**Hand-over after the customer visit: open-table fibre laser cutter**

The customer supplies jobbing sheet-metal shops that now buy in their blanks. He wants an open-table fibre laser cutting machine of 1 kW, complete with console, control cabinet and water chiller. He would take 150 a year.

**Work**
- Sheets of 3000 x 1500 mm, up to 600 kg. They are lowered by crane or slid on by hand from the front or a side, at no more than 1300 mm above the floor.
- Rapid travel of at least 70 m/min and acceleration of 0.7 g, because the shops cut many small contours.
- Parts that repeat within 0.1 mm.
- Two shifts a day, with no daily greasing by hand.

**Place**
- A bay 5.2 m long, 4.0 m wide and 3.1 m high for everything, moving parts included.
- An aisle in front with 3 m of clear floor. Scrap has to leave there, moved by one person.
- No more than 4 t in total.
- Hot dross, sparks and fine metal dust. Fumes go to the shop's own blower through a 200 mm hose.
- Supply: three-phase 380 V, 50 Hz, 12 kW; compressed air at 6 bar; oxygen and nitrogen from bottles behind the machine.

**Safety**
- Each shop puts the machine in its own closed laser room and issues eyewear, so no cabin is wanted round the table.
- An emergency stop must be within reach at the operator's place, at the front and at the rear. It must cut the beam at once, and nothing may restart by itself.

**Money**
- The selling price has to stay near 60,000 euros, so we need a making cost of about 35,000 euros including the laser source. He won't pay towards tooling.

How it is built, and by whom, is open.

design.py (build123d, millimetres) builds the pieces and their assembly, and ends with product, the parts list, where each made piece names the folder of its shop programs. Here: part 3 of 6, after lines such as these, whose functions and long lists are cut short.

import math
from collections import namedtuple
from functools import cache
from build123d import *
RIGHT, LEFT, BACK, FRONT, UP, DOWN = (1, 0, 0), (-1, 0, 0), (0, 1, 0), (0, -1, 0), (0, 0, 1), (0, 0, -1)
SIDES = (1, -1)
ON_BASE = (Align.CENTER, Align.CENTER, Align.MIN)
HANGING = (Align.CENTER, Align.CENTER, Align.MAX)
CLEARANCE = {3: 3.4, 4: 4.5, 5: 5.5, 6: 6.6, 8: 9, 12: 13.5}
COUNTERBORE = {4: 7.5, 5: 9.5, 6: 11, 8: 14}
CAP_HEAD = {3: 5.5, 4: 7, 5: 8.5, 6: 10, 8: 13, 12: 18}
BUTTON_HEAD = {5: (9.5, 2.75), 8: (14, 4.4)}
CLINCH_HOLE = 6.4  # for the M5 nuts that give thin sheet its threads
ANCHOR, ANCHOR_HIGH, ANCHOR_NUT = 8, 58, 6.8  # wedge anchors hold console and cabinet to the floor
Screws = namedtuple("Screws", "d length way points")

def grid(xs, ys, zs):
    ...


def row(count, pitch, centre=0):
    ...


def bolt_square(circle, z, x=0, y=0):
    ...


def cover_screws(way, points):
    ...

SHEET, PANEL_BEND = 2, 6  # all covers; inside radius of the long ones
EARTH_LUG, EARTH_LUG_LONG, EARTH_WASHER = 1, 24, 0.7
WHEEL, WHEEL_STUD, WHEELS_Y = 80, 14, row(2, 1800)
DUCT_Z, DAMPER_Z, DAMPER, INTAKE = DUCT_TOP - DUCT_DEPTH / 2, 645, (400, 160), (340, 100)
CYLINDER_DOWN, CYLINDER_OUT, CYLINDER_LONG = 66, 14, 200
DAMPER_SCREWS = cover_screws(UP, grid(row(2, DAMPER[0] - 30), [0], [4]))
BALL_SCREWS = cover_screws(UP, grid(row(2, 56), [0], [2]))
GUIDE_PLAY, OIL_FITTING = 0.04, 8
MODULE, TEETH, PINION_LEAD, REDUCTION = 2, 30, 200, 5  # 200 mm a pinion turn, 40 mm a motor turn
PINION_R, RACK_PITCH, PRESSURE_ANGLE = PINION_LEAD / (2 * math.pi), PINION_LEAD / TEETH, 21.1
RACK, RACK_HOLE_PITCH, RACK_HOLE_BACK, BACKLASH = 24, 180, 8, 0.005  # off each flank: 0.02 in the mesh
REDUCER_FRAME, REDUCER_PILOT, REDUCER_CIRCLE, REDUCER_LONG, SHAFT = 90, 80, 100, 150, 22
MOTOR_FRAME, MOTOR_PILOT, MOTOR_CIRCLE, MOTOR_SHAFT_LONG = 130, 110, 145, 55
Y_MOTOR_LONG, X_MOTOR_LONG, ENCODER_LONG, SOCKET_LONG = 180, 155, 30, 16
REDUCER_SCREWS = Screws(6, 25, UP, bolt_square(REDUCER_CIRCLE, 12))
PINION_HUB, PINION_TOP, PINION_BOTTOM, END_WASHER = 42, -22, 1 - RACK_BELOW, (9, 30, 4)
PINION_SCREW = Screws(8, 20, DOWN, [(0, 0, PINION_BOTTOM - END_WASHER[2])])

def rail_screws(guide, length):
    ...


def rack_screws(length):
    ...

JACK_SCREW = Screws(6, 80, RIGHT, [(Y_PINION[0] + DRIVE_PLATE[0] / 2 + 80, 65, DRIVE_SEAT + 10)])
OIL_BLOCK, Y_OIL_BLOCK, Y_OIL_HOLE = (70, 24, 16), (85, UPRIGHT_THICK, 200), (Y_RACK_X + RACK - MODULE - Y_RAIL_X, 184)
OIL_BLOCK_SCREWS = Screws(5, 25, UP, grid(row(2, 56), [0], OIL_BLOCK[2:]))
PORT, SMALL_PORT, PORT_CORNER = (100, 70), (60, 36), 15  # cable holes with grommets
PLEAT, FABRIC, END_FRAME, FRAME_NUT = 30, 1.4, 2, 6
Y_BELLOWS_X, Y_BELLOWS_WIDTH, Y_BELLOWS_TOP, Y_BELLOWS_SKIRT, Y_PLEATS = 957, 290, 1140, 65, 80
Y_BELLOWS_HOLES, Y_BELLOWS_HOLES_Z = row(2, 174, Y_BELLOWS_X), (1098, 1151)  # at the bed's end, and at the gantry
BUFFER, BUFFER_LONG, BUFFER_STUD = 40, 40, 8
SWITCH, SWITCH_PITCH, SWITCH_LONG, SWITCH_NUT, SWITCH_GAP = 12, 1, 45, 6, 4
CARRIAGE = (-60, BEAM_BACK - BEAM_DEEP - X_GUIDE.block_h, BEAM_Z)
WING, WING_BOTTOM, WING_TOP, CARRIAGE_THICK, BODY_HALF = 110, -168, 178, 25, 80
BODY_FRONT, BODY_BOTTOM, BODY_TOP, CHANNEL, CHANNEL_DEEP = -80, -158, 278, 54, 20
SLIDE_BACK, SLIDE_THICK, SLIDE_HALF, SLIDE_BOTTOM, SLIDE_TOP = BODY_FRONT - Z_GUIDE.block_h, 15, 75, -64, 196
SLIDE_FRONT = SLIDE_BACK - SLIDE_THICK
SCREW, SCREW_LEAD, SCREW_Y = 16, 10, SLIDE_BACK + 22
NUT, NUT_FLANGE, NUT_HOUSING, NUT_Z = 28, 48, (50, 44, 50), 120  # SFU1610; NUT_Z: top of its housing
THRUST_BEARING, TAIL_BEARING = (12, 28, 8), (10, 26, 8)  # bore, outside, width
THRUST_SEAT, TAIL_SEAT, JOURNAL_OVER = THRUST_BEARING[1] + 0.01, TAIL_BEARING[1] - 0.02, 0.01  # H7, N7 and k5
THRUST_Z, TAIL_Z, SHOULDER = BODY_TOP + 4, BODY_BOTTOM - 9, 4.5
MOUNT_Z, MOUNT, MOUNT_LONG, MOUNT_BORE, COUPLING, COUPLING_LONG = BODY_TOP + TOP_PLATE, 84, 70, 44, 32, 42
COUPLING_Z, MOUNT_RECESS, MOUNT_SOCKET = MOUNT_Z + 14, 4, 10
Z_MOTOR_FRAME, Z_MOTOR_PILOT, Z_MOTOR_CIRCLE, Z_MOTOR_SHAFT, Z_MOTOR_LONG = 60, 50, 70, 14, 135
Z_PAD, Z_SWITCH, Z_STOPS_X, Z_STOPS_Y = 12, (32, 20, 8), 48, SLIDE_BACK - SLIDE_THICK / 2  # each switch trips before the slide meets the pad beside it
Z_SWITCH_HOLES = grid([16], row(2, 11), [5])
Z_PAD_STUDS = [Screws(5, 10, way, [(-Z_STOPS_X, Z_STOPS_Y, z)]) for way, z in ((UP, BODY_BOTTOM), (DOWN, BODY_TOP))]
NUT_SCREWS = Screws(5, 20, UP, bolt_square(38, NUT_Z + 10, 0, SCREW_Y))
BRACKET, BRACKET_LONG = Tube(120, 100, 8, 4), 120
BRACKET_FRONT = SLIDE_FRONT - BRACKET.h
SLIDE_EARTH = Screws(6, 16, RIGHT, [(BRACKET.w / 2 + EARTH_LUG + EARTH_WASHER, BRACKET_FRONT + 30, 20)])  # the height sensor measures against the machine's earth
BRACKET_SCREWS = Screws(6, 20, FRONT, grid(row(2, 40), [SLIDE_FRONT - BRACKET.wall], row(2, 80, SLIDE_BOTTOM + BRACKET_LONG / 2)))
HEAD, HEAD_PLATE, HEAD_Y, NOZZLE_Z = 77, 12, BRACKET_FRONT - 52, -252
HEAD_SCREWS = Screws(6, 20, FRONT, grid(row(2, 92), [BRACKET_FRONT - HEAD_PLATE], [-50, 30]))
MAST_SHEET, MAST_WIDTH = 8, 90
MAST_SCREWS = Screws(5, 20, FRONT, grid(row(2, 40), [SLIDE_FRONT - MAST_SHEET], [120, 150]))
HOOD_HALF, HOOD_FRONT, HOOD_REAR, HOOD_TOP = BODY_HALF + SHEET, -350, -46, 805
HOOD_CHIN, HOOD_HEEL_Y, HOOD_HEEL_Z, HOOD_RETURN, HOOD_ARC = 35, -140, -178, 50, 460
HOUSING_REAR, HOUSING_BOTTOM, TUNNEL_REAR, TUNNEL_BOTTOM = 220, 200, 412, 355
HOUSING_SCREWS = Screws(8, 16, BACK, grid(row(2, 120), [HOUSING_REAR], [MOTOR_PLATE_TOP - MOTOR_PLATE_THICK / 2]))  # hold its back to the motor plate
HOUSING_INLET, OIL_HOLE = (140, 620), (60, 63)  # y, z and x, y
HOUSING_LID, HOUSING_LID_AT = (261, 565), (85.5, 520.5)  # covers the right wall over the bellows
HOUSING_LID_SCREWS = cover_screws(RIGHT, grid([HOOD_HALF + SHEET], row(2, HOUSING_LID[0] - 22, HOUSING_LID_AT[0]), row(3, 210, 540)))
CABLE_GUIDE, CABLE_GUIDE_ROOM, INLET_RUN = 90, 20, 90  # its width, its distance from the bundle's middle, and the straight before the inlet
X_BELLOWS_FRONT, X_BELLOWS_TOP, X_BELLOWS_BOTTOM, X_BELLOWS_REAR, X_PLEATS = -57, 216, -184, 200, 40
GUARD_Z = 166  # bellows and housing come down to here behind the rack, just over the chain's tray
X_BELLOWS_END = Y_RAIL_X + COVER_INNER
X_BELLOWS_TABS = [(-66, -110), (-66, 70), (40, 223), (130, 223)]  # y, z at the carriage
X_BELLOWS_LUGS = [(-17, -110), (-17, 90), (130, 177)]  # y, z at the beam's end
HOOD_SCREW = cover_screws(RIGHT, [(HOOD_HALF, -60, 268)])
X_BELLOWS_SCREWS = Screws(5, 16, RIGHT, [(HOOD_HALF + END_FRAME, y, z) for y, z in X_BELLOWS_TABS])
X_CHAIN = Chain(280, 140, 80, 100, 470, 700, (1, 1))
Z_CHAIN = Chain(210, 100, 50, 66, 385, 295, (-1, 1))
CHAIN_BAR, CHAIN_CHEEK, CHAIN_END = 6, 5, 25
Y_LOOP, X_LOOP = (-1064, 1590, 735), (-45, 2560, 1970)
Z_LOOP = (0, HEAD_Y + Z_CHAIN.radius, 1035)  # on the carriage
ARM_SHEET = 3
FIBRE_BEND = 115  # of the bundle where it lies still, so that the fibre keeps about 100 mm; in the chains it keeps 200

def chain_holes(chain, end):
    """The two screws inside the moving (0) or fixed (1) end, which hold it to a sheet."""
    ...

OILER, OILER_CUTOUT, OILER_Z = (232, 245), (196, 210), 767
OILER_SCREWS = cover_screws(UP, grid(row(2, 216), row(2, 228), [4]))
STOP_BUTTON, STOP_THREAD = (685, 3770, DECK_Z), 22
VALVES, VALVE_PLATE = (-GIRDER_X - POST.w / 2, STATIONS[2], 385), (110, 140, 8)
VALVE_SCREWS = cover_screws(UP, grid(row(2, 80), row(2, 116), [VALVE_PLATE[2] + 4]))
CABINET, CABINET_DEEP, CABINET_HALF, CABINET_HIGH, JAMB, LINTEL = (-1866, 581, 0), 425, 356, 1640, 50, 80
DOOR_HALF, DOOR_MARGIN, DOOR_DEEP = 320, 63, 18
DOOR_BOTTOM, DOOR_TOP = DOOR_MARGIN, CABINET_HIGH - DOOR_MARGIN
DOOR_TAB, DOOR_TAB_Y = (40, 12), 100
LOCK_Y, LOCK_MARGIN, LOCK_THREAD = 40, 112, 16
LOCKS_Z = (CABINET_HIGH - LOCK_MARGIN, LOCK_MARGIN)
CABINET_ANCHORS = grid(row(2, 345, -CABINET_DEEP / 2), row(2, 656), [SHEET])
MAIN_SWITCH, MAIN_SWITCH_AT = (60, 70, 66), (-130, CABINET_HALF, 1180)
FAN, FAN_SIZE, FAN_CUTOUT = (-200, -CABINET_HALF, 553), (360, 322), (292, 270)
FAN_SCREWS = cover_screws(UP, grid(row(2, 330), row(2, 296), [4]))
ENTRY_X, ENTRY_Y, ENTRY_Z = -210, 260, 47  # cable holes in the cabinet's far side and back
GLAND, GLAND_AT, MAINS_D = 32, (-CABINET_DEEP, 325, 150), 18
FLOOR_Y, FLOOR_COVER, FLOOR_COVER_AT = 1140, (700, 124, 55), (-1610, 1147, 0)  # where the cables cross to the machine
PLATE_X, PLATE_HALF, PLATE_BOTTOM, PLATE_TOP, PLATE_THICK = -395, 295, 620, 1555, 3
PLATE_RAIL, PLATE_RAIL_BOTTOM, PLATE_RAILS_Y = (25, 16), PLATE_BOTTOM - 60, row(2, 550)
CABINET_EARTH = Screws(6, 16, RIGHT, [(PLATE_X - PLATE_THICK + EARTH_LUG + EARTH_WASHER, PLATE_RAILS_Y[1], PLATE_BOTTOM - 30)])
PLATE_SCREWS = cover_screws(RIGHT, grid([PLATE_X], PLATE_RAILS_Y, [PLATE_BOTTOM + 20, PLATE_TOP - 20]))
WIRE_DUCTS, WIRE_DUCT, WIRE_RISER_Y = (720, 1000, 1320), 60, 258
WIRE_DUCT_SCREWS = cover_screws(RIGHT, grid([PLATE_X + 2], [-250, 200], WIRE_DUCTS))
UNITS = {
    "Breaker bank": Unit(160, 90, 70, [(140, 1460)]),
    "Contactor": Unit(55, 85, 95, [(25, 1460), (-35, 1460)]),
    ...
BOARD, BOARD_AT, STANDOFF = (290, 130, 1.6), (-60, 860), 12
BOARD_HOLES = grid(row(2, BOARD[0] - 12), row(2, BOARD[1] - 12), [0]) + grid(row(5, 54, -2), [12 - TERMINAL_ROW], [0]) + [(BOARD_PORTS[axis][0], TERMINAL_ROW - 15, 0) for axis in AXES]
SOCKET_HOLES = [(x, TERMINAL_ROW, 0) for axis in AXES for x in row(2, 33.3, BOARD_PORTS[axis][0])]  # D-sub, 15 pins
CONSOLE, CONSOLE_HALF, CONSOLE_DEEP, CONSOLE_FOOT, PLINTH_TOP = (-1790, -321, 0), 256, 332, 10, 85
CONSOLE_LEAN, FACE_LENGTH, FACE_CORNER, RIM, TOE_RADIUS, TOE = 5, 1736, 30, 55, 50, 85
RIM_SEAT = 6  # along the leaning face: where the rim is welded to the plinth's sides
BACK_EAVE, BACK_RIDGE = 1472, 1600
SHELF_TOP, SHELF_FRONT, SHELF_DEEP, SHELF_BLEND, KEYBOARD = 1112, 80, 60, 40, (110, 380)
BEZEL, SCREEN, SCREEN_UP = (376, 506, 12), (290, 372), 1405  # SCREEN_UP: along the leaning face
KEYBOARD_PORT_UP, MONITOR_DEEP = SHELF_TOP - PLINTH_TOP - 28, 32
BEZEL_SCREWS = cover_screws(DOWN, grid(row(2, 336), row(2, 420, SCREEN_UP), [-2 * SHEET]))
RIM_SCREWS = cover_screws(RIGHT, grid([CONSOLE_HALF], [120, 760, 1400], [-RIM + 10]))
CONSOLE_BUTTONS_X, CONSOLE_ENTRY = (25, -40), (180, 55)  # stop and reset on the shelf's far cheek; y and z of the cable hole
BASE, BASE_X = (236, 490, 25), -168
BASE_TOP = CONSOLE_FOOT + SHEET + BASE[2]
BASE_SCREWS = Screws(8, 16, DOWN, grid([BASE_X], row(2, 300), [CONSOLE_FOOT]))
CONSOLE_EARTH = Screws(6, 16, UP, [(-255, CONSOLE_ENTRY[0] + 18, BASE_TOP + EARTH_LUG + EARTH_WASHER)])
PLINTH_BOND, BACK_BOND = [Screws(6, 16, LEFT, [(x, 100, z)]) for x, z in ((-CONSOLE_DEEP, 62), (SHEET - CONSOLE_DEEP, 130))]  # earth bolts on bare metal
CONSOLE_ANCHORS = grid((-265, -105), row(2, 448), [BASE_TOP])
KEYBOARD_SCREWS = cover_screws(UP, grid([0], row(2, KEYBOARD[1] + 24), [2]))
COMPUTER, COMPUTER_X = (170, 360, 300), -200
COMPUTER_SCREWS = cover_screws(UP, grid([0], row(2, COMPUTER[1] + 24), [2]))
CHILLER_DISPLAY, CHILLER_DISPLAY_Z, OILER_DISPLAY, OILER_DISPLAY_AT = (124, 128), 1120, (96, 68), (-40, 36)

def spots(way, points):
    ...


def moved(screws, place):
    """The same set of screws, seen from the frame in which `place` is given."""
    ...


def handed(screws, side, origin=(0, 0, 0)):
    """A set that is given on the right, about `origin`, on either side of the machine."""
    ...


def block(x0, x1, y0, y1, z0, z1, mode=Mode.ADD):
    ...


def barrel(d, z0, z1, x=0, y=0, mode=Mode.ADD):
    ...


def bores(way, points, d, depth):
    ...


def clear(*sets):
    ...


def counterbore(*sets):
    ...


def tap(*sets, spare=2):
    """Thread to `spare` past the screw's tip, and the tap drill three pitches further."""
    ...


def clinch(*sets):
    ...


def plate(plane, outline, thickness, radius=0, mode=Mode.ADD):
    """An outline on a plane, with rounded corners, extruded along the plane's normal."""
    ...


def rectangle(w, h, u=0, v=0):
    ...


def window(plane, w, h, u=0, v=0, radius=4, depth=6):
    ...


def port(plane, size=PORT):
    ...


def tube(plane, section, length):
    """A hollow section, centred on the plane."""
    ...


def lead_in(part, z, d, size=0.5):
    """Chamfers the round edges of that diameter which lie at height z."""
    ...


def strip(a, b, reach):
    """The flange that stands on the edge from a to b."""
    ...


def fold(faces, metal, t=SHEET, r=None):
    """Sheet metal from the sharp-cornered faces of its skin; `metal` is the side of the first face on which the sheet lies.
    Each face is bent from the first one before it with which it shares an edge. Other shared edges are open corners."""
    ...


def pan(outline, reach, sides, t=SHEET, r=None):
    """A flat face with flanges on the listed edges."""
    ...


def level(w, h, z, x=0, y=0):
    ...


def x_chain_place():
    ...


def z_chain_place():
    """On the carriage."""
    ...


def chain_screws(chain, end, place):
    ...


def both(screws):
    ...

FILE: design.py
def make_head_bracket():
    """A length of tube that carries the head forward; a key reaches its rear screws through its front wall."""
    with BuildPart() as part:
        tube(Plane((0, SLIDE_FRONT - BRACKET.h / 2, SLIDE_BOTTOM + BRACKET_LONG / 2)), BRACKET, BRACKET_LONG)
        clear(BRACKET_SCREWS)
        bores(FRONT, [(x, BRACKET_FRONT, z) for x, _, z in BRACKET_SCREWS.points], 12.5, BRACKET.wall)
        tap(HEAD_SCREWS, SLIDE_EARTH)
    return part.part


def make_mast():
    """Rises from the slide to the Z chain."""
    foot, top = SLIDE_FRONT - MAST_SHEET, HEAD_Y + Z_CHAIN.h / 2
    profile = [(foot, 108), (foot, 184), (top, 320), (top, Z_LOOP[2] - Z_CHAIN.moving + 2 * CHAIN_END)]
    with BuildPart() as part:
        fold([strip((-MAST_WIDTH / 2, *a), (-MAST_WIDTH / 2, *b), (MAST_WIDTH, 0, 0)) for a, b in zip(profile, profile[1:])], BACK, MAST_SHEET, 12)
        clear(MAST_SCREWS)
        tap(chain_screws(Z_CHAIN, 0, z_chain_place()))
    return part.part


def hood_arc_centre():
    """Of the hem, which is hollowed from chin to heel: y and z."""
    chin, heel = Vector(HOOD_FRONT, HOOD_CHIN), Vector(HOOD_HEEL_Y, HOOD_HEEL_Z)
    return (chin + heel) / 2 + (heel - chin).normalized().cross(Vector(UP)) * math.sqrt(HOOD_ARC ** 2 - (heel - chin).length ** 2 / 4)


def hood_hem(y):
    return hood_arc_centre().Y + math.sqrt(HOOD_ARC ** 2 - (y - hood_arc_centre().X) ** 2)


def make_hood_front():
    """The face of the red hood, with its roof, which is forked round the Z chain."""
    seam, fork = HOOD_FRONT + HOOD_RETURN, Z_CHAIN.w / 2 + 6
    roof = [(HOOD_HALF, HOOD_FRONT), (HOOD_HALF, HOOD_REAR), (fork, HOOD_REAR), (fork, HEAD_Y - Z_CHAIN.h / 2 - 8)]
    cheek = [(HOOD_FRONT, HOOD_CHIN), (HOOD_FRONT, HOOD_TOP), (seam, HOOD_TOP), (seam, hood_hem(seam))]
    with BuildPart() as part:
        fold([strip((-HOOD_HALF, HOOD_FRONT, HOOD_CHIN), (HOOD_HALF, HOOD_FRONT, HOOD_CHIN), (0, 0, HOOD_TOP - HOOD_CHIN)),
              *[[(s * HOOD_HALF, y, z) for y, z in cheek] for s in SIDES], [(x, y, HOOD_TOP) for x, y in roof + [(-x, y) for x, y in roof[::-1]]]], BACK)
    return part.part


def make_hood_side():
    seam, top = HOOD_FRONT + HOOD_RETURN, HOOD_TOP - SHEET
    with BuildPart() as part:
        plate(Plane.YZ.offset(BODY_HALF), [(seam, HOOD_HEEL_Z), (HOOD_REAR, HOOD_HEEL_Z), (HOOD_REAR, top), (seam, top)], SHEET)
        bores(RIGHT, [(HOOD_HALF, hood_arc_centre().X, hood_arc_centre().Y)], 2 * HOOD_ARC, SHEET)
        clear(X_BELLOWS_SCREWS, HOOD_SCREW)
    return part.part


def housing_wall(side):
    front, top, step = HOOD_REAR + 1, HOOD_TOP - SHEET, X_BELLOWS_REAR - PLEAT - 10
    return [(side * HOOD_HALF, y, z) for y, z in ((HOUSING_REAR, GUARD_Z), (HOUSING_REAR, top), (front, top), (front, HOUSING_BOTTOM), (step, HOUSING_BOTTOM), (step, GUARD_Z))]


def make_housing_right():
    """The white housing's right wall and back, round the X drive."""
    with BuildPart() as part:
        pan(housing_wall(1), (SHEET - 2 * HOOD_HALF, 0, 0), [0])
        window(Plane.YZ.offset(HOOD_HALF), *[size - 44 for size in HOUSING_LID], *HOUSING_LID_AT)
        clear(X_BELLOWS_SCREWS, HOUSING_SCREWS)
        clinch(HOUSING_LID_SCREWS)
    return part.part


def make_housing_lid():
    """Comes off to reach the X motor, its mesh and the oil block, with all cables left in place."""
    with BuildPart() as part:
        plate(Plane.YZ.offset(HOOD_HALF), rectangle(*HOUSING_LID, *HOUSING_LID_AT), SHEET, 2)
        clear(HOUSING_LID_SCREWS)
    return part.part


def inlet_place():
    return Plane((-HOOD_HALF, *HOUSING_INLET), x_dir=BACK, z_dir=LEFT).location


def make_housing_left():
    with BuildPart() as part:
        pan(housing_wall(-1), RIGHT, [])
        clear(handed(X_BELLOWS_SCREWS, -1))
        port(Plane(inlet_place()))
    return part.part


def z_anchor_y():
    return Z_LOOP[1] + Z_CHAIN.radius + Z_CHAIN.h / 2


def make_housing_roof():
    """Reaches back over the X chain and hangs down behind it."""
    with BuildPart() as part:
        top = level(2 * HOOD_HALF, TUNNEL_REAR - HOOD_REAR - 1, HOOD_TOP, 0, (TUNNEL_REAR + HOOD_REAR + 1) / 2)
        pan(top, (0, 0, TUNNEL_BOTTOM - HOOD_TOP), [2])
        window(Plane.XY.offset(HOOD_TOP), Z_CHAIN.w + 8, Z_CHAIN.h + 8, 0, z_anchor_y() - Z_CHAIN.h / 2, 3)
    return part.part


def make_z_anchor():
    """Under the roof; holds the Z chain's fixed end."""
    heel = [(s * 45, z_anchor_y(), HOOD_TOP - SHEET) for s in SIDES]
    with BuildPart() as part:
        fold([strip(*heel, (0, 0, -60)), strip(*heel, (0, 36, 0))], BACK, ARM_SHEET)
        clinch(chain_screws(Z_CHAIN, 1, z_chain_place()))
    return part.part


def make_x_chain_arm():
    """Reaches to the left behind the hood, so that the X chain has a run to give when the carriage goes right. Its deep flange lies on the housing's back."""
    chain = Pos(*[-v for v in CARRIAGE]) * x_chain_place()
    left, rear = chain.position.X - X_CHAIN.moving, chain.position.Y + X_CHAIN.w / 2 + 7
    top = level(BODY_HALF - left, rear - HOUSING_REAR, HOOD_TOP - SHEET, (BODY_HALF + left) / 2, (rear + HOUSING_REAR) / 2)
    with BuildPart() as part:
        fold([top, strip(*top[:2], (0, 0, -100)), strip(*top[2:], (0, 0, -30))], DOWN, ARM_SHEET)
        clinch(chain_screws(X_CHAIN, 0, chain))
    return part.part


def x_return():
    """On the carriage: the corners of the bundle's way from the X chain's moving end round to the housing's inlet."""
    x, y, z = Vector(X_LOOP) - CARRIAGE + (-X_CHAIN.moving, 0, X_CHAIN.radius)
    low, inlet = z - 2 * FIBRE_BEND, (HOUSING_INLET[0], HOUSING_INLET[1] - 15)
    return [Vector(p) for p in ((x, y, z), (x - FIBRE_BEND, y, z), (x - FIBRE_BEND, y, low), (x + 65, y, low), (-HOOD_HALF - INLET_RUN, *inlet), (-HOOD_HALF, *inlet))]


def make_x_cable_guide():
    """Goes round that way from the arm to the housing. The bundle is tied to it, so that the fibre lies still and is guarded."""
    start, outer, _, rise, near, inlet = x_return()
    left, top, low, sill, corner = outer.X - CABLE_GUIDE_ROOM, HOOD_TOP - SHEET - ARM_SHEET, rise.Z - CABLE_GUIDE_ROOM, HOUSING_INLET[1] - PORT[1] / 2 - 6, 70
    profile = [(start.X, start.Y, top), (left + corner, start.Y, top), (left, start.Y, top - corner), (left, start.Y, low + corner), (left + corner, start.Y, low),
               (rise.X, rise.Y, low), (near.X, near.Y, sill), (inlet.X, inlet.Y, sill)]
    faces = [strip(Vector(a) - (0, CABLE_GUIDE / 2, 0), Vector(b) - (0, CABLE_GUIDE / 2, 0), (0, CABLE_GUIDE, 0)) for a, b in zip(profile, profile[1:])]
    with BuildPart() as part:
        fold(faces, UP, ARM_SHEET)
        for a, b in zip(profile[1:6], profile[2:7]):
            if a[2] != b[2]:  # slots for the ties
                plane = Plane((Vector(a) + b) / 2, x_dir=BACK, z_dir=(Vector(b) - a).cross(Vector(BACK)))
                for s in SIDES:
                    window(plane, 7, 12, s * (CABLE_GUIDE / 2 - 12), 0, 1)
        bores(DOWN, [(x, y, low - ARM_SHEET) for x, y, _ in chain_screws(X_CHAIN, 0, Pos(-Vector(CARRIAGE)) * x_chain_place()).points], 14, ARM_SHEET)  # for a key
    return part.part


# ================================================================ control cabinet

def fan_place():
    return Plane(FAN, x_dir=RIGHT, z_dir=FRONT).location


def entry_places():
    return [Plane((ENTRY_X, CABINET_HALF, ENTRY_Z), x_dir=RIGHT, z_dir=BACK).location, Plane((-CABINET_DEEP, ENTRY_Y, ENTRY_Z), x_dir=BACK, z_dir=LEFT).location]


def on_plate(y, z):
    return Plane((PLATE_X, y, z), x_dir=BACK, z_dir=RIGHT).location


def unit_screws(unit):
    return cover_screws(UP, grid([0], row(2, unit.h + 16), [3]))

def make_cabinet_shell():
    plan = [(0, CABINET_HALF - JAMB), (0, CABINET_HALF), (-CABINET_DEEP, CABINET_HALF)]
    plan += [(x, -y) for x, y in plan[::-1]]
    with BuildPart() as part:
        fold([strip((*a, SHEET), (*b, SHEET), (0, 0, CABINET_HIGH - 2 * SHEET)) for a, b in zip(plan, plan[1:])], LEFT)
        window(Plane(fan_place()), *FAN_CUTOUT)
        clinch(moved(FAN_SCREWS, fan_place()))
        for place in entry_places():
            port(Plane(place))
        bores(LEFT, [GLAND_AT], GLAND + 0.5, SHEET)
        bores(BACK, [MAIN_SWITCH_AT], STOP_THREAD + 0.5, SHEET)
        with Locations(*grid([-CABINET_DEEP / 2], [CABINET_HALF], row(8, 22, 1400))):  # air outlet
            Box(220, 3 * SHEET, 8, mode=Mode.SUBTRACT)
    return part.part


def make_cabinet_lid():
    """The slots in its lip take the doors' tabs."""
    lip = [(0, s * (CABINET_HALF - JAMB - 0.5), 0) for s in SIDES]
    with BuildPart() as part:
        fold([level(CABINET_DEEP, 2 * CABINET_HALF, 0, -CABINET_DEEP / 2), strip(*lip, (0, 0, -LINTEL))], DOWN)
        for s in SIDES:
            window(Plane.YZ, DOOR_TAB[0] + 8, SHEET + 3, s * DOOR_TAB_Y, -DOOR_MARGIN - SHEET / 2, 1)
    return part.part


def make_cabinet_floor():
    """The lid upside down, with holes for four anchors like the console's, which are set on site."""
    with BuildPart() as part:
        add(make_cabinet_lid())
        bores(UP, [(x, y, 0) for x, y, _ in CABINET_ANCHORS], CLEARANCE[ANCHOR], SHEET)
    return part.part


def make_door_right():
    """About the cabinet's origin. A tab on its top and on its bottom flange keeps the shut door from being lifted off its hinges."""
    face = [(DOOR_DEEP, y, z) for y, z in ((1.5, DOOR_BOTTOM), (DOOR_HALF, DOOR_BOTTOM), (DOOR_HALF, DOOR_TOP), (1.5, DOOR_TOP))]
    (near, far), reach = row(2, DOOR_TAB[0], DOOR_TAB_Y), -DOOR_TAB[1]
    flange = [(DOOR_DEEP, 1.5), (DOOR_DEEP, DOOR_HALF), (0, DOOR_HALF), (0, far), (reach, far - 3), (reach, near + 3), (0, near), (0, 1.5)]
    with BuildPart() as part:
        fold([face, *[[(x, y, z) for x, y in flange] for z in (DOOR_BOTTOM, DOOR_TOP)], *[strip(face[k - 1], face[k], (-DOOR_DEEP, 0, 0)) for k in (2, 0)]], LEFT)
        bores(RIGHT, grid([DOOR_DEEP], [LOCK_Y], LOCKS_Z), LOCK_THREAD + 0.5, SHEET)
    return part.part


def make_door_left():
    return mirror(make_door_right(), Plane.XZ)


def make_plate_rail():
    """Carries the mounting plate, and under it the cabinet's earth screw."""
    front, on_line = PLATE_X - PLATE_THICK, lambda screws: screws._replace(points=sorted({(x, 0, z) for x, _, z in screws.points}))
    with BuildPart() as part:
        block(front - PLATE_RAIL[0], front, -PLATE_RAIL[1] / 2, PLATE_RAIL[1] / 2, PLATE_RAIL_BOTTOM, PLATE_TOP)
        tap(on_line(PLATE_SCREWS), on_line(CABINET_EARTH))
    return part.part


def make_mounting_plate():
    with BuildPart() as part:
        plate(Plane.YZ.offset(PLATE_X - PLATE_THICK), rectangle(2 * PLATE_HALF, PLATE_TOP - PLATE_BOTTOM, 0, (PLATE_TOP + PLATE_BOTTOM) / 2), PLATE_THICK, 5)
        clear(PLATE_SCREWS)
        clinch(WIRE_DUCT_SCREWS, *[moved(unit_screws(unit), on_plate(*at)) for unit in UNITS.values() for at in unit.places])
        tap(moved(Screws(3, 6, UP, BOARD_HOLES), on_plate(*BOARD_AT)))
    return part.part


def make_floor_cover():
    """Keeps feet off the fibre and the cables between cabinet and machine."""
    with BuildPart() as part:
        pan(level(*FLOOR_COVER), (0, 0, -FLOOR_COVER[2]), (0, 2), ARM_SHEET)
    return part.part


def make_terminal_board():
    with BuildPart() as part:
        Box(*BOARD, align=ON_BASE)
        bores(DOWN, BOARD_HOLES + SOCKET_HOLES, 3.2, BOARD[2])
    return part.part


# ================================================================ console

def face_place():
    """The leaning face: x across it, y up along it, z toward the operator."""
    return Pos(0, 0, PLINTH_TOP) * Rot(0, -CONSOLE_LEAN, 0) * Plane.YZ.location


def face_x(z):
    return -(z - PLINTH_TOP) * math.tan(math.radians(CONSOLE_LEAN))


def console_button_places():
    return [Plane((x, CONSOLE_HALF, SHELF_TOP - (SHELF_DEEP + SHEET) / 2), z_dir=BACK).location for x in CONSOLE_BUTTONS_X]


def console_port_places():
    """For the cables to the cabinet, and for the keyboard's."""
    return [Plane((-CONSOLE_DEEP, *CONSOLE_ENTRY), x_dir=BACK, z_dir=LEFT).location, face_place() * Pos(0, KEYBOARD_PORT_UP, 0)]


def make_console_plinth():
    """Each side rises to a seat, square to the leaning face, on which the rim stands."""
    floor, high = level(CONSOLE_DEEP - TOE, 2 * CONSOLE_HALF, CONSOLE_FOOT, -(CONSOLE_DEEP + TOE) / 2), (0, 0, PLINTH_TOP - CONSOLE_FOOT)
    with BuildPart() as part:
        fold([floor, strip(floor[3], floor[0], high), *[strip((-CONSOLE_DEEP, s * CONSOLE_HALF, CONSOLE_FOOT), (0, s * CONSOLE_HALF, CONSOLE_FOOT), high) for s in SIDES]], UP)
        plate(Plane.XZ.offset(-CONSOLE_HALF), rectangle(1000, 1000, -500, CONSOLE_FOOT + 500), 2 * CONSOLE_HALF, TOE_RADIUS, Mode.INTERSECT)
        for s in SIDES:
            plate(Plane(face_place()).offset(-RIM), rectangle(SHEET, 2 * RIM_SEAT, s * (CONSOLE_HALF - SHEET / 2)), RIM - SHEET)
        clear(BASE_SCREWS, PLINTH_BOND)
        bores(UP, CONSOLE_ANCHORS, CLEARANCE[ANCHOR], BASE_TOP)
        port(Plane(console_port_places()[0]), SMALL_PORT)
    return part.part


def make_console_base():
    """Lies in the plinth, carries the computer and the earth screw, and is clamped between two nuts on each of four anchors, which keep the tall console upright."""
    with BuildPart() as part:
        plate(Plane.XY.offset(BASE_TOP - BASE[2]), rectangle(*BASE[:2], BASE_X), BASE[2], 15)
        tap(BASE_SCREWS, CONSOLE_EARTH, moved(COMPUTER_SCREWS, Pos(COMPUTER_X, 0, BASE_TOP)))
        bores(UP, CONSOLE_ANCHORS, CLEARANCE[ANCHOR], BASE[2])
    return part.part


def make_console_toe():
    """The rounded foot of the face, between the plinth's sides."""
    profile, half = [(-TOE, CONSOLE_FOOT), (0, CONSOLE_FOOT), (0, PLINTH_TOP)], CONSOLE_HALF - SHEET
    with BuildPart() as part:
        fold([strip((a[0], -half, a[1]), (b[0], -half, b[1]), (0, 2 * half, 0)) for a, b in zip(profile, profile[1:])], UP, r=TOE_RADIUS - SHEET)
    return part.part


def round_top(half, bottom, top, radius, z):
    with BuildSketch(mode=Mode.PRIVATE) as sketch:
        with Locations((0, (bottom + top) / 2)):
            Rectangle(2 * half, top - bottom)
        fillet(sketch.vertices().group_by(Axis.Y)[-1], radius)
    extrude(Pos(0, 0, z) * sketch.sketch, -SHEET)


def make_console_face():
    with BuildPart() as part:
        round_top(CONSOLE_HALF, 0.2, FACE_LENGTH, FACE_CORNER, 0)
        window(Plane.XY, SCREEN[0] + 2, SCREEN[1] + 2, 0, SCREEN_UP, 2)
        port(Plane((0, KEYBOARD_PORT_UP, 0)), SMALL_PORT)
        clear(BEZEL_SCREWS)
    return part.part


def make_console_rim():
    """Half of the rim behind the face, about the middle of its width."""
    half = (RIM - SHEET) / 2
    path = [(CONSOLE_HALF, RIM_SEAT), (CONSOLE_HALF, FACE_LENGTH), (0.2, FACE_LENGTH)]
    with BuildPart() as part:
        fold([strip((*a, -half), (*b, -half), (0, 0, 2 * half)) for a, b in zip(path, path[1:])], LEFT, r=FACE_CORNER - SHEET)
        for s in SIDES:
            clear(RIM_SCREWS._replace(points=[(x, y, s * (z + SHEET + half)) for x, y, z in RIM_SCREWS.points]))
    return part.part


def make_console_cap():
    """Closes the rim behind the screen."""
    with BuildPart() as part:
        round_top(CONSOLE_HALF, BACK_RIDGE - PLINTH_TOP + 16, FACE_LENGTH, FACE_CORNER, -RIM)
    return part.part


def make_console_back():
    half, rear = CONSOLE_HALF - SHEET, SHEET - CONSOLE_DEEP
    lap = lambda z: face_x(z) - RIM + 19
    side = [(rear, PLINTH_TOP), (lap(PLINTH_TOP), PLINTH_TOP), (lap(BACK_RIDGE), BACK_RIDGE), (rear, BACK_EAVE)]
    across = lambda a, b: strip((a[0], -half, a[1]), (b[0], -half, b[1]), (0, 2 * half, 0))
    with BuildPart() as part:
        fold([across(side[0], side[3]), *[[(x, s * half, z) for x, z in side] for s in SIDES], across(side[3], side[2])], RIGHT)
        clinch(*[moved(screws, face_place()) for screws in both(RIM_SCREWS)])
        clear(BACK_BOND)
        with Locations(*grid([rear], [0], row(6, 22, 220) + row(6, 22, BACK_EAVE - 120))):  # air in and out
            Box(3 * SHEET, 300, 8, mode=Mode.SUBTRACT)
    return part.part


def keyboard_place():
    return Pos((face_x(SHELF_TOP) + SHELF_FRONT) / 2, 0, SHELF_TOP)


def make_shelf():
    """Its cheeks blend into the face below."""
    root, under = face_x(SHELF_TOP - SHEET), SHELF_TOP - SHELF_DEEP
    tail = under - SHELF_BLEND
    blend = face_x(tail) + SHEET + SHELF_BLEND
    top = level(SHELF_FRONT - root, 2 * CONSOLE_HALF, SHELF_TOP, (SHELF_FRONT + root) / 2)
    cheek = [(root, SHELF_TOP), (SHELF_FRONT, SHELF_TOP), (SHELF_FRONT, under), (blend, under), (blend, tail), (face_x(tail), tail)]
    with BuildPart() as part:
        fold([top, strip(top[1], top[2], (0, 0, -SHELF_DEEP)), *[[(x, s * CONSOLE_HALF, z) for x, z in cheek] for s in SIDES]], DOWN)
        bores(BACK, [(blend, CONSOLE_HALF, tail)], 2 * SHELF_BLEND, 2 * CONSOLE_HALF)
        window(Plane(keyboard_place()), KEYBOARD[0] + 1, KEYBOARD[1] + 1, radius=1)
        clinch(moved(KEYBOARD_SCREWS, keyboard_place()))
        bores(BACK, [place.position for place in console_button_places()], STOP_THREAD + 0.5, SHEET)
    return part.part


def make_bezel():
    with BuildPart() as part:
        plate(Plane.XY, rectangle(*BEZEL[:2], 0, SCREEN_UP), BEZEL[2], 15)
        window(Plane.XY, SCREEN[0] + 2, SCREEN[1] + 2, 0, SCREEN_UP, 2, BEZEL[2])
        tap(BEZEL_SCREWS, spare=1.3)
    return part.part


# ================================================================ standard parts

def socket(across, z, depth):
    with BuildSketch(mode=Mode.PRIVATE) as key:
        RegularPolygon(across / 2, 6, major_radius=False)
    extrude(Pos(0, 0, z) * key.sketch, -depth, mode=Mode.SUBTRACT)


def hexagon(across, z0, z1):
    with BuildSketch(mode=Mode.PRIVATE) as nut:
        RegularPolygon(across / 2, 6, major_radius=False)
    extrude(Pos(0, 0, z0) * nut.sketch, z1 - z0)


def make_cap_screw(d, length):
    with BuildPart() as part:
        barrel(d, -length, 0)
        barrel(CAP_HEAD[d], 0, d)
        socket({3: 2.5, 4: 3, 5: 4, 6: 5, 8: 6, 12: 10}[d], d, 0.55 * d)
    return part.part


def make_button_screw(d, length):
    across, high = BUTTON_HEAD[d]
    with BuildPart() as part:
        barrel(d, -length, 0)
        barrel(across, 0, 0.3 * high)
        with Locations((0, 0, 0.3 * high)):
            Cone(across / 2, 0.45 * d, 0.7 * high, align=ON_BASE)
        socket(0.6 * d, high, 0.6 * high)
    return part.part


def make_clinch_nut():
    with BuildPart() as part:
        barrel(8.7, 0, 2)
        barrel(CLINCH_HOLE, -0.9, 0)
        barrel(5, -0.9, 2, mode=Mode.SUBTRACT)
    return part.part


def make_jack_screw():
    with BuildPart() as part:
        barrel(JACK_SCREW.d, -JACK_SCREW.length, 0)
        hexagon(10, 0, 4)
    return part.part


def make_earth_lug():
    """Its barrel points to +x."""
    with BuildPart() as part:
        barrel(12, 0, EARTH_LUG)
        block(0, EARTH_LUG_LONG, -3, 3, 0, EARTH_LUG)
        block(EARTH_LUG_LONG - 12, EARTH_LUG_LONG, -3, 3, 0, 6)
        barrel(CLEARANCE[6], 0, EARTH_LUG, mode=Mode.SUBTRACT)
    return part.part


def make_nut(d, across, high):
    with BuildPart() as part:
        hexagon(across, 0, high)
        barrel(d, 0, high, mode=Mode.SUBTRACT)
    return part.part


def make_tray_wheel():
    """On a ball bearing, with its stud pointing to -z."""
    with BuildPart() as part:
        steps([(8, -WHEEL_STUD, 0), (24, 0, 3), (WHEEL, 3, 23)])
    return part.part


def make_gland():
    with BuildPart() as part:
        steps([(GLAND, -12, 0), (GLAND + 2, 6, 32)])
        hexagon(GLAND + 6, 0, 6)
        barrel(MAINS_D, -12, 32, mode=Mode.SUBTRACT)
    return part.part


def make_dowel(d, length):
    with BuildPart() as part:
        barrel(d, 0, length)
        chamfer(part.edges().filter_by(GeomType.CIRCLE), d / 10)
    return part.part


def make_anchor():
    with BuildPart() as part:
        barrel(ANCHOR, 0, ANCHOR_HIGH)
    return part.part


def make_ring(bore, outside, width):
    with BuildPart() as part:
        barrel(outside, 0, width)
        barrel(bore, 0, width, mode=Mode.SUBTRACT)
    return part.part


def make_thrust_ring(outer):
    bore, outside, width = THRUST_BEARING
    with BuildPart() as part:
        if outer:
            barrel(outside, 0, width)
        play, mode = (GUIDE_PLAY, Mode.SUBTRACT) if outer else (0, Mode.ADD)
        barrel(17 + 2 * play, 0, width, mode=mode)
        barrel(23 + 2 * play, 2 - play, width - 2 + play, mode=mode)
        barrel(bore, 0, width, mode=Mode.SUBTRACT)
    return part.part


def make_rubber_foot():
    with BuildPart() as part:
        barrel(30, -CONSOLE_FOOT, 0)
    return part.part


def make_spacer():
    with BuildPart() as part:
        hexagon(5.5, 0, STANDOFF)
        barrel(3, -6, 0)
        barrel(3, STANDOFF - 7, STANDOFF, mode=Mode.SUBTRACT)
    return part.part


def make_ball_transfer():
    with BuildPart() as part:
        plate(Plane.XY, [(-41, 0), (0, -26), (41, 0), (0, 26)], 2, 7)
        with Locations((0, 0, 2)):
            Cone(20, 18, 14, align=ON_BASE)
        with Locations((0, 0, 16)):
            Cone(18, 12, 6, align=ON_BASE)
        with Locations((0, 0, 17.5)):
            Sphere(12.5)
        clear(BALL_SCREWS)
    return part.part


def make_buffer():
    with BuildPart() as part:
        barrel(BUFFER, 0, BUFFER_LONG)
        lead_in(part, BUFFER_LONG, BUFFER, 2)
        barrel(BUFFER_STUD, -12, 0)
    return part.part


def make_limit_switch():
    """About its sensing face; two nuts set its gap."""
    with BuildPart() as part:
        steps([(SWITCH, -SWITCH_LONG, -5), (SWITCH - 2, -5, 0)])
    return part.part


def make_z_pad():
    with BuildPart() as part:
        steps([(Z_PAD_STUDS[0].d, -Z_PAD_STUDS[0].length, 0), (20, 0, Z_PAD)])
    return part.part


def make_z_switch():
    """About its mounting face, under the middle of its sensing face."""
    long, half, high = Z_SWITCH[0], Z_SWITCH[1] / 2, Z_SWITCH[2]
    with BuildPart() as part:
        block(-half, long - half, -half, half, 0, Z_SWITCH_HOLES[0][2])
        block(-half, half, -half, half, 0, high)
        bores(UP, Z_SWITCH_HOLES, CLEARANCE[3], high)
    return part.part


# ================================================================ guides and rack drives

def rail_section(guide, play=0):
    w, h, neck = guide.w / 2 + play, guide.h + play, guide.w / 8
    edge = [(w, 0), (w, 0.3 * h), (w - neck, 0.3 * h + neck), (w - neck, 0.7 * h - neck), (w, 0.7 * h), (w, h - 1.5), (w - 1.5, h)]
    return edge + [(-y, z) for y, z in edge[::-1]]


def make_rail(guide, length):
    with BuildPart() as part:
        plate(Plane.YZ.offset(-length / 2), rail_section(guide), length)
        counterbore(rail_screws(guide, length))
    return part.part


def block_holes(guide):
    return grid(row(2, guide.holes), row(2, guide.holes), [guide.block_h])


def oil_fitting(guide):
    """Where a line enters a block."""
    return Vector(guide.block_l / 2 + OIL_FITTING, 0, (guide.h + guide.block_h) / 2)


def make_block(guide):
    steel, under = 0.35 * guide.block_l, 0.25 * guide.h
    with BuildPart() as part:
        block(-steel, steel, -guide.block_w / 2, guide.block_w / 2, under, guide.block_h)
        block(-guide.block_l / 2, guide.block_l / 2, 0.5 - guide.block_w / 2, guide.block_w / 2 - 0.5, under, guide.block_h - 1)  # end caps and wipers
        with Locations(*spots(RIGHT, [oil_fitting(guide)])):
            Cylinder(4, OIL_FITTING, align=HANGING)
        plate(Plane.YZ.offset(-guide.block_l), rail_section(guide, GUIDE_PLAY), 2 * guide.block_l, mode=Mode.SUBTRACT)
        bores(UP, block_holes(guide), guide.screw, guide.tapped + 2)
    return part.part


def make_rack(length):
    """Helical teeth, drawn straight in their transverse section."""
    slope, gap = math.tan(math.radians(PRESSURE_ANGLE)), RACK_PITCH / 4 + BACKLASH
    tip, root = gap + MODULE * slope, gap - 1.25 * MODULE * slope
    flanks = [(-tip, RACK), (-root, RACK - 2.25 * MODULE), (root, RACK - 2.25 * MODULE), (tip, RACK)]
    teeth = [(x + dx, y) for x in row(round(length / RACK_PITCH) - 1, RACK_PITCH) for dx, y in flanks]
    with BuildPart() as part:
        plate(Plane.XY, [(length / 2, RACK), (length / 2, 0), (-length / 2, 0), (-length / 2, RACK), *teeth], RACK)
        counterbore(rack_screws(length))
    return part.part


def keyed_shaft(z0, z1, mode):
    barrel(SHAFT, z0, z1, mode=mode)
    block(0, SHAFT / 2 + 2.5, -3, 3, z0, z1, mode)  # 6 x 6 key


def make_pinion():
    """About the reducer's face. The end screw clamps it against the shaft's shoulder, and so takes the helix's thrust."""
    base, bottom = PINION_R * math.cos(math.radians(PRESSURE_ANGLE)), PINION_BOTTOM
    involute = lambda r: math.tan(a := math.acos(min(base / r, 1))) - a
    half = lambda r: math.pi / (2 * TEETH) - BACKLASH / PINION_R + involute(PINION_R) - involute(r)
    radii = [PINION_R + k * MODULE for k in (-1.25, -0.6, 0, 0.5, 1)]
    flanks = [(r, -half(r)) for r in radii] + [(r, half(r)) for r in radii[::-1]]
    with BuildPart() as part:
        plate(Plane.XY.offset(bottom), [(r * math.cos(t := a + 2 * math.pi * k / TEETH), r * math.sin(t)) for k in range(TEETH) for r, a in flanks], RACK)
        barrel(PINION_HUB, bottom + RACK, PINION_TOP)
        keyed_shaft(bottom, 0, Mode.SUBTRACT)
    return part.part


# The turning parts of a reducer and of a motor, as (diameter, from, to); their housings are bored to the same, with play.
OUTPUT = [(SHAFT, PINION_BOTTOM + 1, PINION_TOP), (30, PINION_TOP, 10), (64, 10, 70)]
INPUT = [(24, 70.1, 76), (52, 76, 88), (40, 88, 138)]


def steps(sizes, play=0):
    for d, z0, z1 in sizes:
        barrel(d + 2 * play, z0 - play, z1 + play, mode=Mode.SUBTRACT if play else Mode.ADD)


def make_reducer_housing():
    with BuildPart() as part:
        plate(Plane.XY, rectangle(REDUCER_FRAME, REDUCER_FRAME), 12, 6)
        barrel(REDUCER_PILOT, -8, 0)
        barrel(REDUCER_FRAME - 6, 12, REDUCER_LONG - 35)
        steps(OUTPUT + INPUT, GUIDE_PLAY)
        clear(REDUCER_SCREWS)
    return part.part


def make_reducer_adapter():
    with BuildPart() as part:
        plate(Plane.XY.offset(REDUCER_LONG - 35), rectangle(MOTOR_FRAME, MOTOR_FRAME), 35, 6)
        barrel(MOTOR_PILOT + 0.02, REDUCER_LONG - 6, REDUCER_LONG, mode=Mode.SUBTRACT)
        barrel(60, 0, REDUCER_LONG, mode=Mode.SUBTRACT)
        bores(UP, bolt_square(REDUCER_CIRCLE, REDUCER_LONG), 12, 35)  # a key reaches the flange screws through these
        bores(UP, bolt_square(MOTOR_CIRCLE, REDUCER_LONG), 8, 18)
        bores(FRONT, [(15, -MOTOR_FRAME / 2, CLAMP_Z)], 10, MOTOR_FRAME / 2)
    return part.part


def make_reducer_output():
    with BuildPart() as part:
        steps(OUTPUT)
        keyed_shaft(*OUTPUT[0][1:], Mode.ADD)
        tap(PINION_SCREW, spare=4)  # centre hole DIN 332 M8
    return part.part


def slit_hub(bore, outside, z, screws):
    """A clamping hub: a slit toward +x, drawn shut by a screw."""
    block(0, outside, -0.75, 0.75, z - 8, z + 8, Mode.SUBTRACT)
    bores(FRONT, screws.points, screws.d, outside)
    bores(FRONT, screws.points, CLEARANCE[screws.d], -screws.points[0][1])
    bores(BACK, screws.points, COUNTERBORE[screws.d], outside)


CLAMP_Z = INPUT[2][2] - 8
CLAMP_SCREW = Screws(4, 12, FRONT, [(15.5, -4.5, CLAMP_Z)])
COUPLING_SCREWS = [Screws(4, 12, FRONT, [(11, -4, z)]) for z in (8, COUPLING_LONG - 8)]


def make_reducer_input():
    with BuildPart() as part:
        steps(INPUT)
        barrel(SHAFT, REDUCER_LONG - MOTOR_SHAFT_LONG - 2, REDUCER_LONG, mode=Mode.SUBTRACT)
        slit_hub(SHAFT, INPUT[2][0], CLAMP_Z, CLAMP_SCREW)
    return part.part


def rotor(frame, shaft, shaft_long, long):
    return [(shaft, -shaft_long, 14), (0.5 * frame, 14, long - 24), (shaft, long - 24, long - 6)]


def motor_sockets(frame, long):
    """Where the power and the encoder cable leave."""
    return [(x, 0, long + ENCODER_LONG + SOCKET_LONG) for x in (0.36 * frame, 0)]


def make_motor(frame, pilot, circle, screw, shaft, shaft_long, long):
    """About its flange's face; the shaft points down, and both sockets up."""
    flange, half, corner = (12 if frame > 100 else 8), frame / 2, 0.32 * frame
    with BuildPart() as part:
        plate(Plane.XY, rectangle(frame, frame), flange, 5)
        barrel(pilot, -3, 0)
        plate(Plane.XY.offset(flange), [(sx * u, sy * v) for sx, sy in ((1, 1), (-1, 1), (-1, -1), (1, -1)) for u, v in ((half, half - corner), (half - corner, half))[::sx * sy]], long - flange)
        barrel(0.55 * frame, long, long + ENCODER_LONG)
        for x, y, z in motor_sockets(frame, long):
            barrel(0.12 * frame + 6, long, z, x, y)
        steps(rotor(frame, shaft, shaft_long, long), GUIDE_PLAY)
        bores(UP, bolt_square(circle, flange), CLEARANCE[screw], flange)
    return part.part


def make_rotor(frame, shaft, shaft_long, long):
    with BuildPart() as part:
        steps(rotor(frame, shaft, shaft_long, long))
    return part.part


# ================================================================ ball screw, about its axis, at the carriage's heights

LOCKNUT_Z = THRUST_Z + 2 * THRUST_BEARING[2]


def make_ball_screw():
    with BuildPart() as part:
        steps([(TAIL_BEARING[0] + JOURNAL_OVER, TAIL_Z, TAIL_Z + TAIL_BEARING[2]), (14, TAIL_Z + TAIL_BEARING[2], BODY_BOTTOM + 4), (SCREW, BODY_BOTTOM + 4, THRUST_Z),
               (THRUST_BEARING[0] + JOURNAL_OVER, THRUST_Z, LOCKNUT_Z), (THRUST_BEARING[0], LOCKNUT_Z, COUPLING_Z - 2), (10, COUPLING_Z - 2, COUPLING_Z + 15)])
    return part.part


def make_ball_nut():
    with BuildPart() as part:
        barrel(NUT_FLANGE, NUT_Z, NUT_Z + 10)
        block(-NUT_FLANGE, NUT_FLANGE, -20, 20, NUT_Z, NUT_Z + 10, Mode.INTERSECT)
        barrel(NUT, NUT_Z - 47, NUT_Z)
        barrel(SCREW + 2 * GUIDE_PLAY, NUT_Z - 47, NUT_Z + 10, mode=Mode.SUBTRACT)
        clear(moved(NUT_SCREWS, Pos(0, -SCREW_Y, 0)))
    return part.part


def make_screw_locknut():
    with BuildPart() as part:
        barrel(16.5, 0, 2)
        hexagon(17, 2, 10)
        barrel(THRUST_BEARING[0], 0, 10, mode=Mode.SUBTRACT)
    return part.part


def make_coupling():
    with BuildPart() as part:
        barrel(COUPLING, 0, 16)
        barrel(COUPLING - 5, 16, COUPLING_LONG - 16)  # the metal bellows
        barrel(COUPLING, COUPLING_LONG - 16, COUPLING_LONG)
        barrel(10, 0, COUPLING_LONG, mode=Mode.SUBTRACT)
        barrel(Z_MOTOR_SHAFT, COUPLING_LONG - 18, COUPLING_LONG, mode=Mode.SUBTRACT)
        for screw, bore in zip(COUPLING_SCREWS, (10, Z_MOTOR_SHAFT)):
            slit_hub(bore, COUPLING, screw.points[0][2], screw)
    return part.part


# ================================================================ cutting head, about its nozzle's tip

FIBRE_END, COLLIMATING, FOCUSING, LENS_THICK = 380, 100, 125, 5
LENSES = (100, FOCUSING - LENS_THICK, FIBRE_END - COLLIMATING - LENS_THICK / 2)  # protective window, focusing lens, collimator
QBH_TOP, PREAMP = 520, (-58, 0, 190)


def make_head_body():
    back = BRACKET_FRONT - HEAD_Y
    with BuildPart() as part:
        steps([(46, 30, 48), (54, 48, 128), (60, 232, 362), (45, 362, 420)])
        plate(Plane.XY.offset(128), rectangle(HEAD, HEAD), 104, 6)
        block(-30, 30, 0, back, 180, 300)
        block(-55, 55, back - HEAD_PLATE, back, 172, 302)
        block(PREAMP[0] - 16, -HEAD / 2, -22, 22, 130, PREAMP[2])  # preamplifier of the height sensor
        bores(DOWN, [(0, 0, 30)], 30, 390)
        block(-26, 26, -HEAD / 2, -20, 166, 192, Mode.SUBTRACT)
        clear(moved(HEAD_SCREWS, Pos(0, -HEAD_Y, -NOZZLE_Z)))
    return part.part


def make_head_drawer():
    with BuildPart() as part:
        block(-26, 26, -HEAD / 2 - 3, -20, 166, 192)
    return part.part


def make_focus_ring():
    with BuildPart() as part:
        barrel(HEAD, 234, 252)
        barrel(60, 234, 252, mode=Mode.SUBTRACT)
        block(-30, 30, 0, HEAD, 234, 252, Mode.SUBTRACT)
    return part.part


def make_ceramic_ring():
    with BuildPart() as part:
        barrel(32, 18, 30)
        barrel(11, 18, 30, mode=Mode.SUBTRACT)
    return part.part


def make_nozzle():
    with BuildPart() as part:
        Cone(2.5, 14, 13, align=ON_BASE)
        barrel(28, 13, 18)
        Cone(0.75, 5.5, 18, align=ON_BASE, mode=Mode.SUBTRACT)
    return part.part


def make_lens():
    with BuildPart() as part:
        barrel(30, 0, LENS_THICK)
    return part.part


def make_fibre_plug():
    with BuildPart() as part:
        steps([(30, FIBRE_END, 420), (36, 420, 440), (26, 440, 495), (14, 495, QBH_TOP)])
    return part.part


# ================================================================ bellows and energy chains

def pleats(section, length, count):
    """Along x from the origin, between the end frames; section(inset) is the cloth's outer line and its inner."""
    stations = [END_FRAME + k * (length - 2 * END_FRAME) / (2 * count) for k in range(2 * count + 1)]
    wires = [Wire.make_polygon([(x, u, v) for u, v in section(depth) + section(depth + FABRIC)[::-1]]) for k, x in enumerate(stations) for depth in [(PLEAT - FABRIC) * (1 - k % 2)]]
    add(Solid.make_loft(wires, ruled=True))


def make_y_bellows(length):
    """From the bed's end, where its frame has nuts, to the gantry, where its frame stands proud."""
    half, hem = Y_BELLOWS_WIDTH / 2, -Y_BELLOWS_SKIRT
    section = lambda d: [(d - half, hem), (d - half, -d), (half - d, -d), (half - d, hem)]
    with BuildPart() as part:
        pleats(section, length, Y_PLEATS)
        with Locations(*spots(RIGHT, [(0, u - Y_BELLOWS_X, Y_BELLOWS_HOLES_Z[0] - Y_BELLOWS_TOP) for u in Y_BELLOWS_HOLES])):
            Cylinder(5, FRAME_NUT, align=ON_BASE)
        for x, top, under, z, d in zip((0, length - END_FRAME), (0, 20), (-PLEAT - 20, -PLEAT - 4), Y_BELLOWS_HOLES_Z, (5, CLEARANCE[5])):
            plate(Plane.YZ.offset(x), [(-half, hem), (-half, top), (half, top), (half, hem), (half - PLEAT - 2, hem), (half - PLEAT - 2, under), (PLEAT + 2 - half, under), (PLEAT + 2 - half, hem)], END_FRAME)
            bores(LEFT, [(x, u - Y_BELLOWS_X, z - Y_BELLOWS_TOP) for u in Y_BELLOWS_HOLES], d, FRAME_NUT)
    return part.part


def make_x_bellows(side):
    """From the carriage's wall outward on that side; y and z are the carriage's."""
    length = X_BELLOWS_END - HOOD_HALF - side * CARRIAGE[0]
    front, top, rear, bottom = X_BELLOWS_FRONT, X_BELLOWS_TOP, X_BELLOWS_REAR, X_BELLOWS_BOTTOM
    section = lambda d: [(front + d, bottom), (front + d, top - d), (rear - d, top - d), (rear - d, GUARD_Z)]
    frames = ((0, section(-20) + section(PLEAT + 1)[::-1], X_BELLOWS_TABS), (length - END_FRAME, section(0) + section(PLEAT + 18)[::-1], X_BELLOWS_LUGS))
    with BuildPart() as part:
        pleats(section, length, X_PLEATS)
        for x, outline, holes in frames:
            plate(Plane.YZ.offset(x), outline, END_FRAME)
            bores(LEFT, [(x, y, z) for y, z in holes], CLEARANCE[5], END_FRAME)
        if side < 0:
            mirror(about=Plane.YZ, mode=Mode.REPLACE)
    return part.part


def make_energy_chain(chain):
    """Closed links round a loop about the origin, which bulges toward +x; the moving run lies at +y."""
    def band(h, w, mode):
        with BuildSketch(mode=Mode.PRIVATE) as side:
            Circle(chain.radius + h / 2)
            Circle(chain.radius - h / 2, mode=Mode.SUBTRACT)
            Rectangle(2 * chain.radius, 4 * chain.radius, align=(Align.MAX, Align.CENTER), mode=Mode.SUBTRACT)
            for run, long in ((1, chain.moving), (-1, chain.fixed)):
                with Locations((0, run * chain.radius)):
                    Rectangle(long, h, align=(Align.MAX, Align.CENTER))
        extrude(side.sketch, w / 2, both=True, mode=mode)

    links = round(math.pi * chain.radius / chain.pitch)
    pins = [Rot(0, 0, 90 - 180 * (k + 0.5) / links) * Pos(chain.radius, 0, 0) * Rot(0, 0, 90) for k in range(links)]
    pins += [Pos(-(k + 0.5) * chain.pitch, run * chain.radius, 0) for run, long in ((1, chain.moving), (-1, chain.fixed)) for k in range(int((long - CHAIN_END) / chain.pitch))]
    with BuildPart() as part:
        band(chain.h, chain.w, Mode.ADD)
        band(chain.h - 2 * CHAIN_BAR, chain.w - 2 * CHAIN_CHEEK, Mode.SUBTRACT)
        with Locations(*[pin * Pos(0, s * chain.h / 2, 0) for pin in pins for s in SIDES]):
            Box(5, 2 * CHAIN_BAR + 4, chain.w + 2, mode=Mode.SUBTRACT)
        with Locations(*[pin * Pos(0, 0, s * chain.w / 2) for pin in pins for s in SIDES]):
            Cylinder(chain.h / 6, 2, mode=Mode.SUBTRACT)
        for end in (0, 1):
            screws = chain_holes(chain, end)
            clear(screws)
            bores(-Vector(screws.way), screws.points, 14, chain.h)
    return part.part


# ================================================================ units on the bed

def make_damper():
    """A slide gate with its air cylinder; only the two gates beside the head open."""
    w, h = DAMPER
    with BuildPart() as part:
        plate(Plane.XY, rectangle(w, h), 4, 3)
        block(-INTAKE[0] / 2 - 4, INTAKE[0] / 2 + 4, -INTAKE[1] / 2 - 2, INTAKE[1] / 2 + 2, 4, 10)
        with Locations(Pos(0, -CYLINDER_DOWN, CYLINDER_OUT) * Rot(0, 90, 0)):
            Cylinder(11, CYLINDER_LONG)
        with Locations(*grid(row(4, 84), [0], [0])):
            Box(42, INTAKE[1] - 4, 44, mode=Mode.SUBTRACT)
        clear(DAMPER_SCREWS)
    return part.part


def make_oil_block():
    """One inlet, metered outlets, and unmetered ones for the next blocks; ports that aren't used are plugged."""
    with BuildPart() as part:
        Box(*OIL_BLOCK, align=ON_BASE)
        clear(OIL_BLOCK_SCREWS)
    return part.part

def make_valve_block():
    """Oxygen and nitrogen valves and the proportional valve, on one manifold; a check valve in each gas's way to the outlet keeps the other gas out of it."""
    base = VALVE_PLATE[2]
    with BuildPart() as part:
        plate(Plane.XY.offset(base), rectangle(100, 132), 4, 4)
        block(-48, 48, -48, 48, base + 4, base + 34)
        for x, y, d, high in ((-24, -24, 30, 42), (24, -24, 30, 42), (0, 22, 44, 56), (-36, 22, 18, 10), (36, 22, 18, 10)):
            barrel(d, base + 34, base + 34 + high, x, y)
        clear(VALVE_SCREWS)
    return part.part


def make_oiler():
    """Timer, pump and reservoir behind one face plate."""
    with BuildPart() as part:
        plate(Plane.XY, rectangle(*OILER), 4, 4)
        block(-95, 95, 10, 102, -70, 0)
        block(-80, 80, -102, 10, -110, 0)
        with Locations(*grid(row(4, 46), (-40, -80), [4]), *grid([72], row(3, 34, 50), [4])):
            Box(30, 22, 2, align=ON_BASE)
        window(Plane.XY.offset(4), *OILER_DISPLAY, *OILER_DISPLAY_AT, 3, 1)
        clear(OILER_SCREWS)
    return part.part


def make_display(w, h):
    with BuildPart() as part:
        plate(Plane.XY, rectangle(w, h), 1.5, 3)
    return part.part


def make_stop_button():
    with BuildPart() as part:
        steps([(STOP_THREAD, -45, 0), (30, 0, 8), (20, 8, 20), (40, 20, 32)])
        fillet(part.edges().group_by(Axis.Z)[-1], 8)
    return part.part


def make_reset_button():
    with BuildPart() as part:
        steps([(STOP_THREAD, -45, 0), (30, 0, 8), (22, 8, 11)])
    return part.part


def make_main_switch():
    """Behind the wall; its neck goes through it."""
    w, h, d = MAIN_SWITCH
    with BuildPart() as part:
        block(-w / 2, w / 2, -h / 2, h / 2, -SHEET - d, -SHEET)
        barrel(STOP_THREAD, -SHEET, 8)
    return part.part


def make_switch_handle():
    """Screwed on the main switch's neck; it takes a padlock when it is off."""
    with BuildPart() as part:
        plate(Plane.XY, rectangle(64, 64), 12, 5)
        barrel(50, 12, 18)
        plate(Plane.XY.offset(18), rectangle(12, 50), 16, 3)
        bores(RIGHT, [(6, 15, 26)], 8, 12)
        barrel(STOP_THREAD, 0, 10, mode=Mode.SUBTRACT)
    return part.part


def make_grommet(size):
    """Snaps into a 2 mm sheet."""
    with BuildPart() as part:
        for grow, z, thick in ((5, 0, 2), (0, -SHEET, SHEET), (0.6, -SHEET - 2, 2)):
            plate(Plane.XY.offset(z), rectangle(size[0] + 2 * grow, size[1] + 2 * grow), thick, PORT_CORNER + grow)
        window(Plane.XY, size[0] - 6, size[1] - 6, radius=PORT_CORNER - 3)
    return part.part


def make_panel_nut(thread):
    with BuildPart() as part:
        hexagon(thread + 6, -6, 0)
        barrel(thread, -6, 0, mode=Mode.SUBTRACT)
    return part.part


# ================================================================ units in the cabinet and the console

def make_unit(unit):
    """A case on two lugs, with a row of terminals along the top and the bottom of its front."""
    with BuildPart() as part:
        block(-unit.w / 2, unit.w / 2, -unit.h / 2, unit.h / 2, 0, unit.d - 10)
        block(-10, 10, -unit.h / 2 - 15, unit.h / 2 + 15, 0, 3)
        block(-unit.w / 2, unit.w / 2, 22 - unit.h / 2, unit.h / 2 - 22, unit.d - 10, unit.d - 3)
        with Locations(*grid(row(unit.w // 18, 18), row(2, unit.h - 22), [unit.d - 10])):
            Box(16, 16, 10, align=ON_BASE)
        clear(unit_screws(unit))
    return part.part


def make_wire_duct():
    """Three runs and a riser of slotted trunking, on the mounting plate."""
    with BuildPart() as part:
        for grow, floor, mode in ((0, 0, Mode.ADD), (-2, 2, Mode.SUBTRACT)):
            half = WIRE_DUCT / 2 + grow
            block(PLATE_X + floor, PLATE_X + WIRE_DUCT, WIRE_RISER_Y - half, WIRE_RISER_Y + half, WIRE_DUCTS[0] - WIRE_DUCT / 2, WIRE_DUCTS[-1] + half, mode)
            for z in WIRE_DUCTS:
                block(PLATE_X + floor, PLATE_X + WIRE_DUCT, -PLATE_HALF + 10, WIRE_RISER_Y, z - half, z + half, mode)
        with Locations(*grid([PLATE_X + WIRE_DUCT], row(16, 30, -30), WIRE_DUCTS)):
            Box(80, 8, WIRE_DUCT, mode=Mode.SUBTRACT)
        clear(WIRE_DUCT_SCREWS)
    return part.part
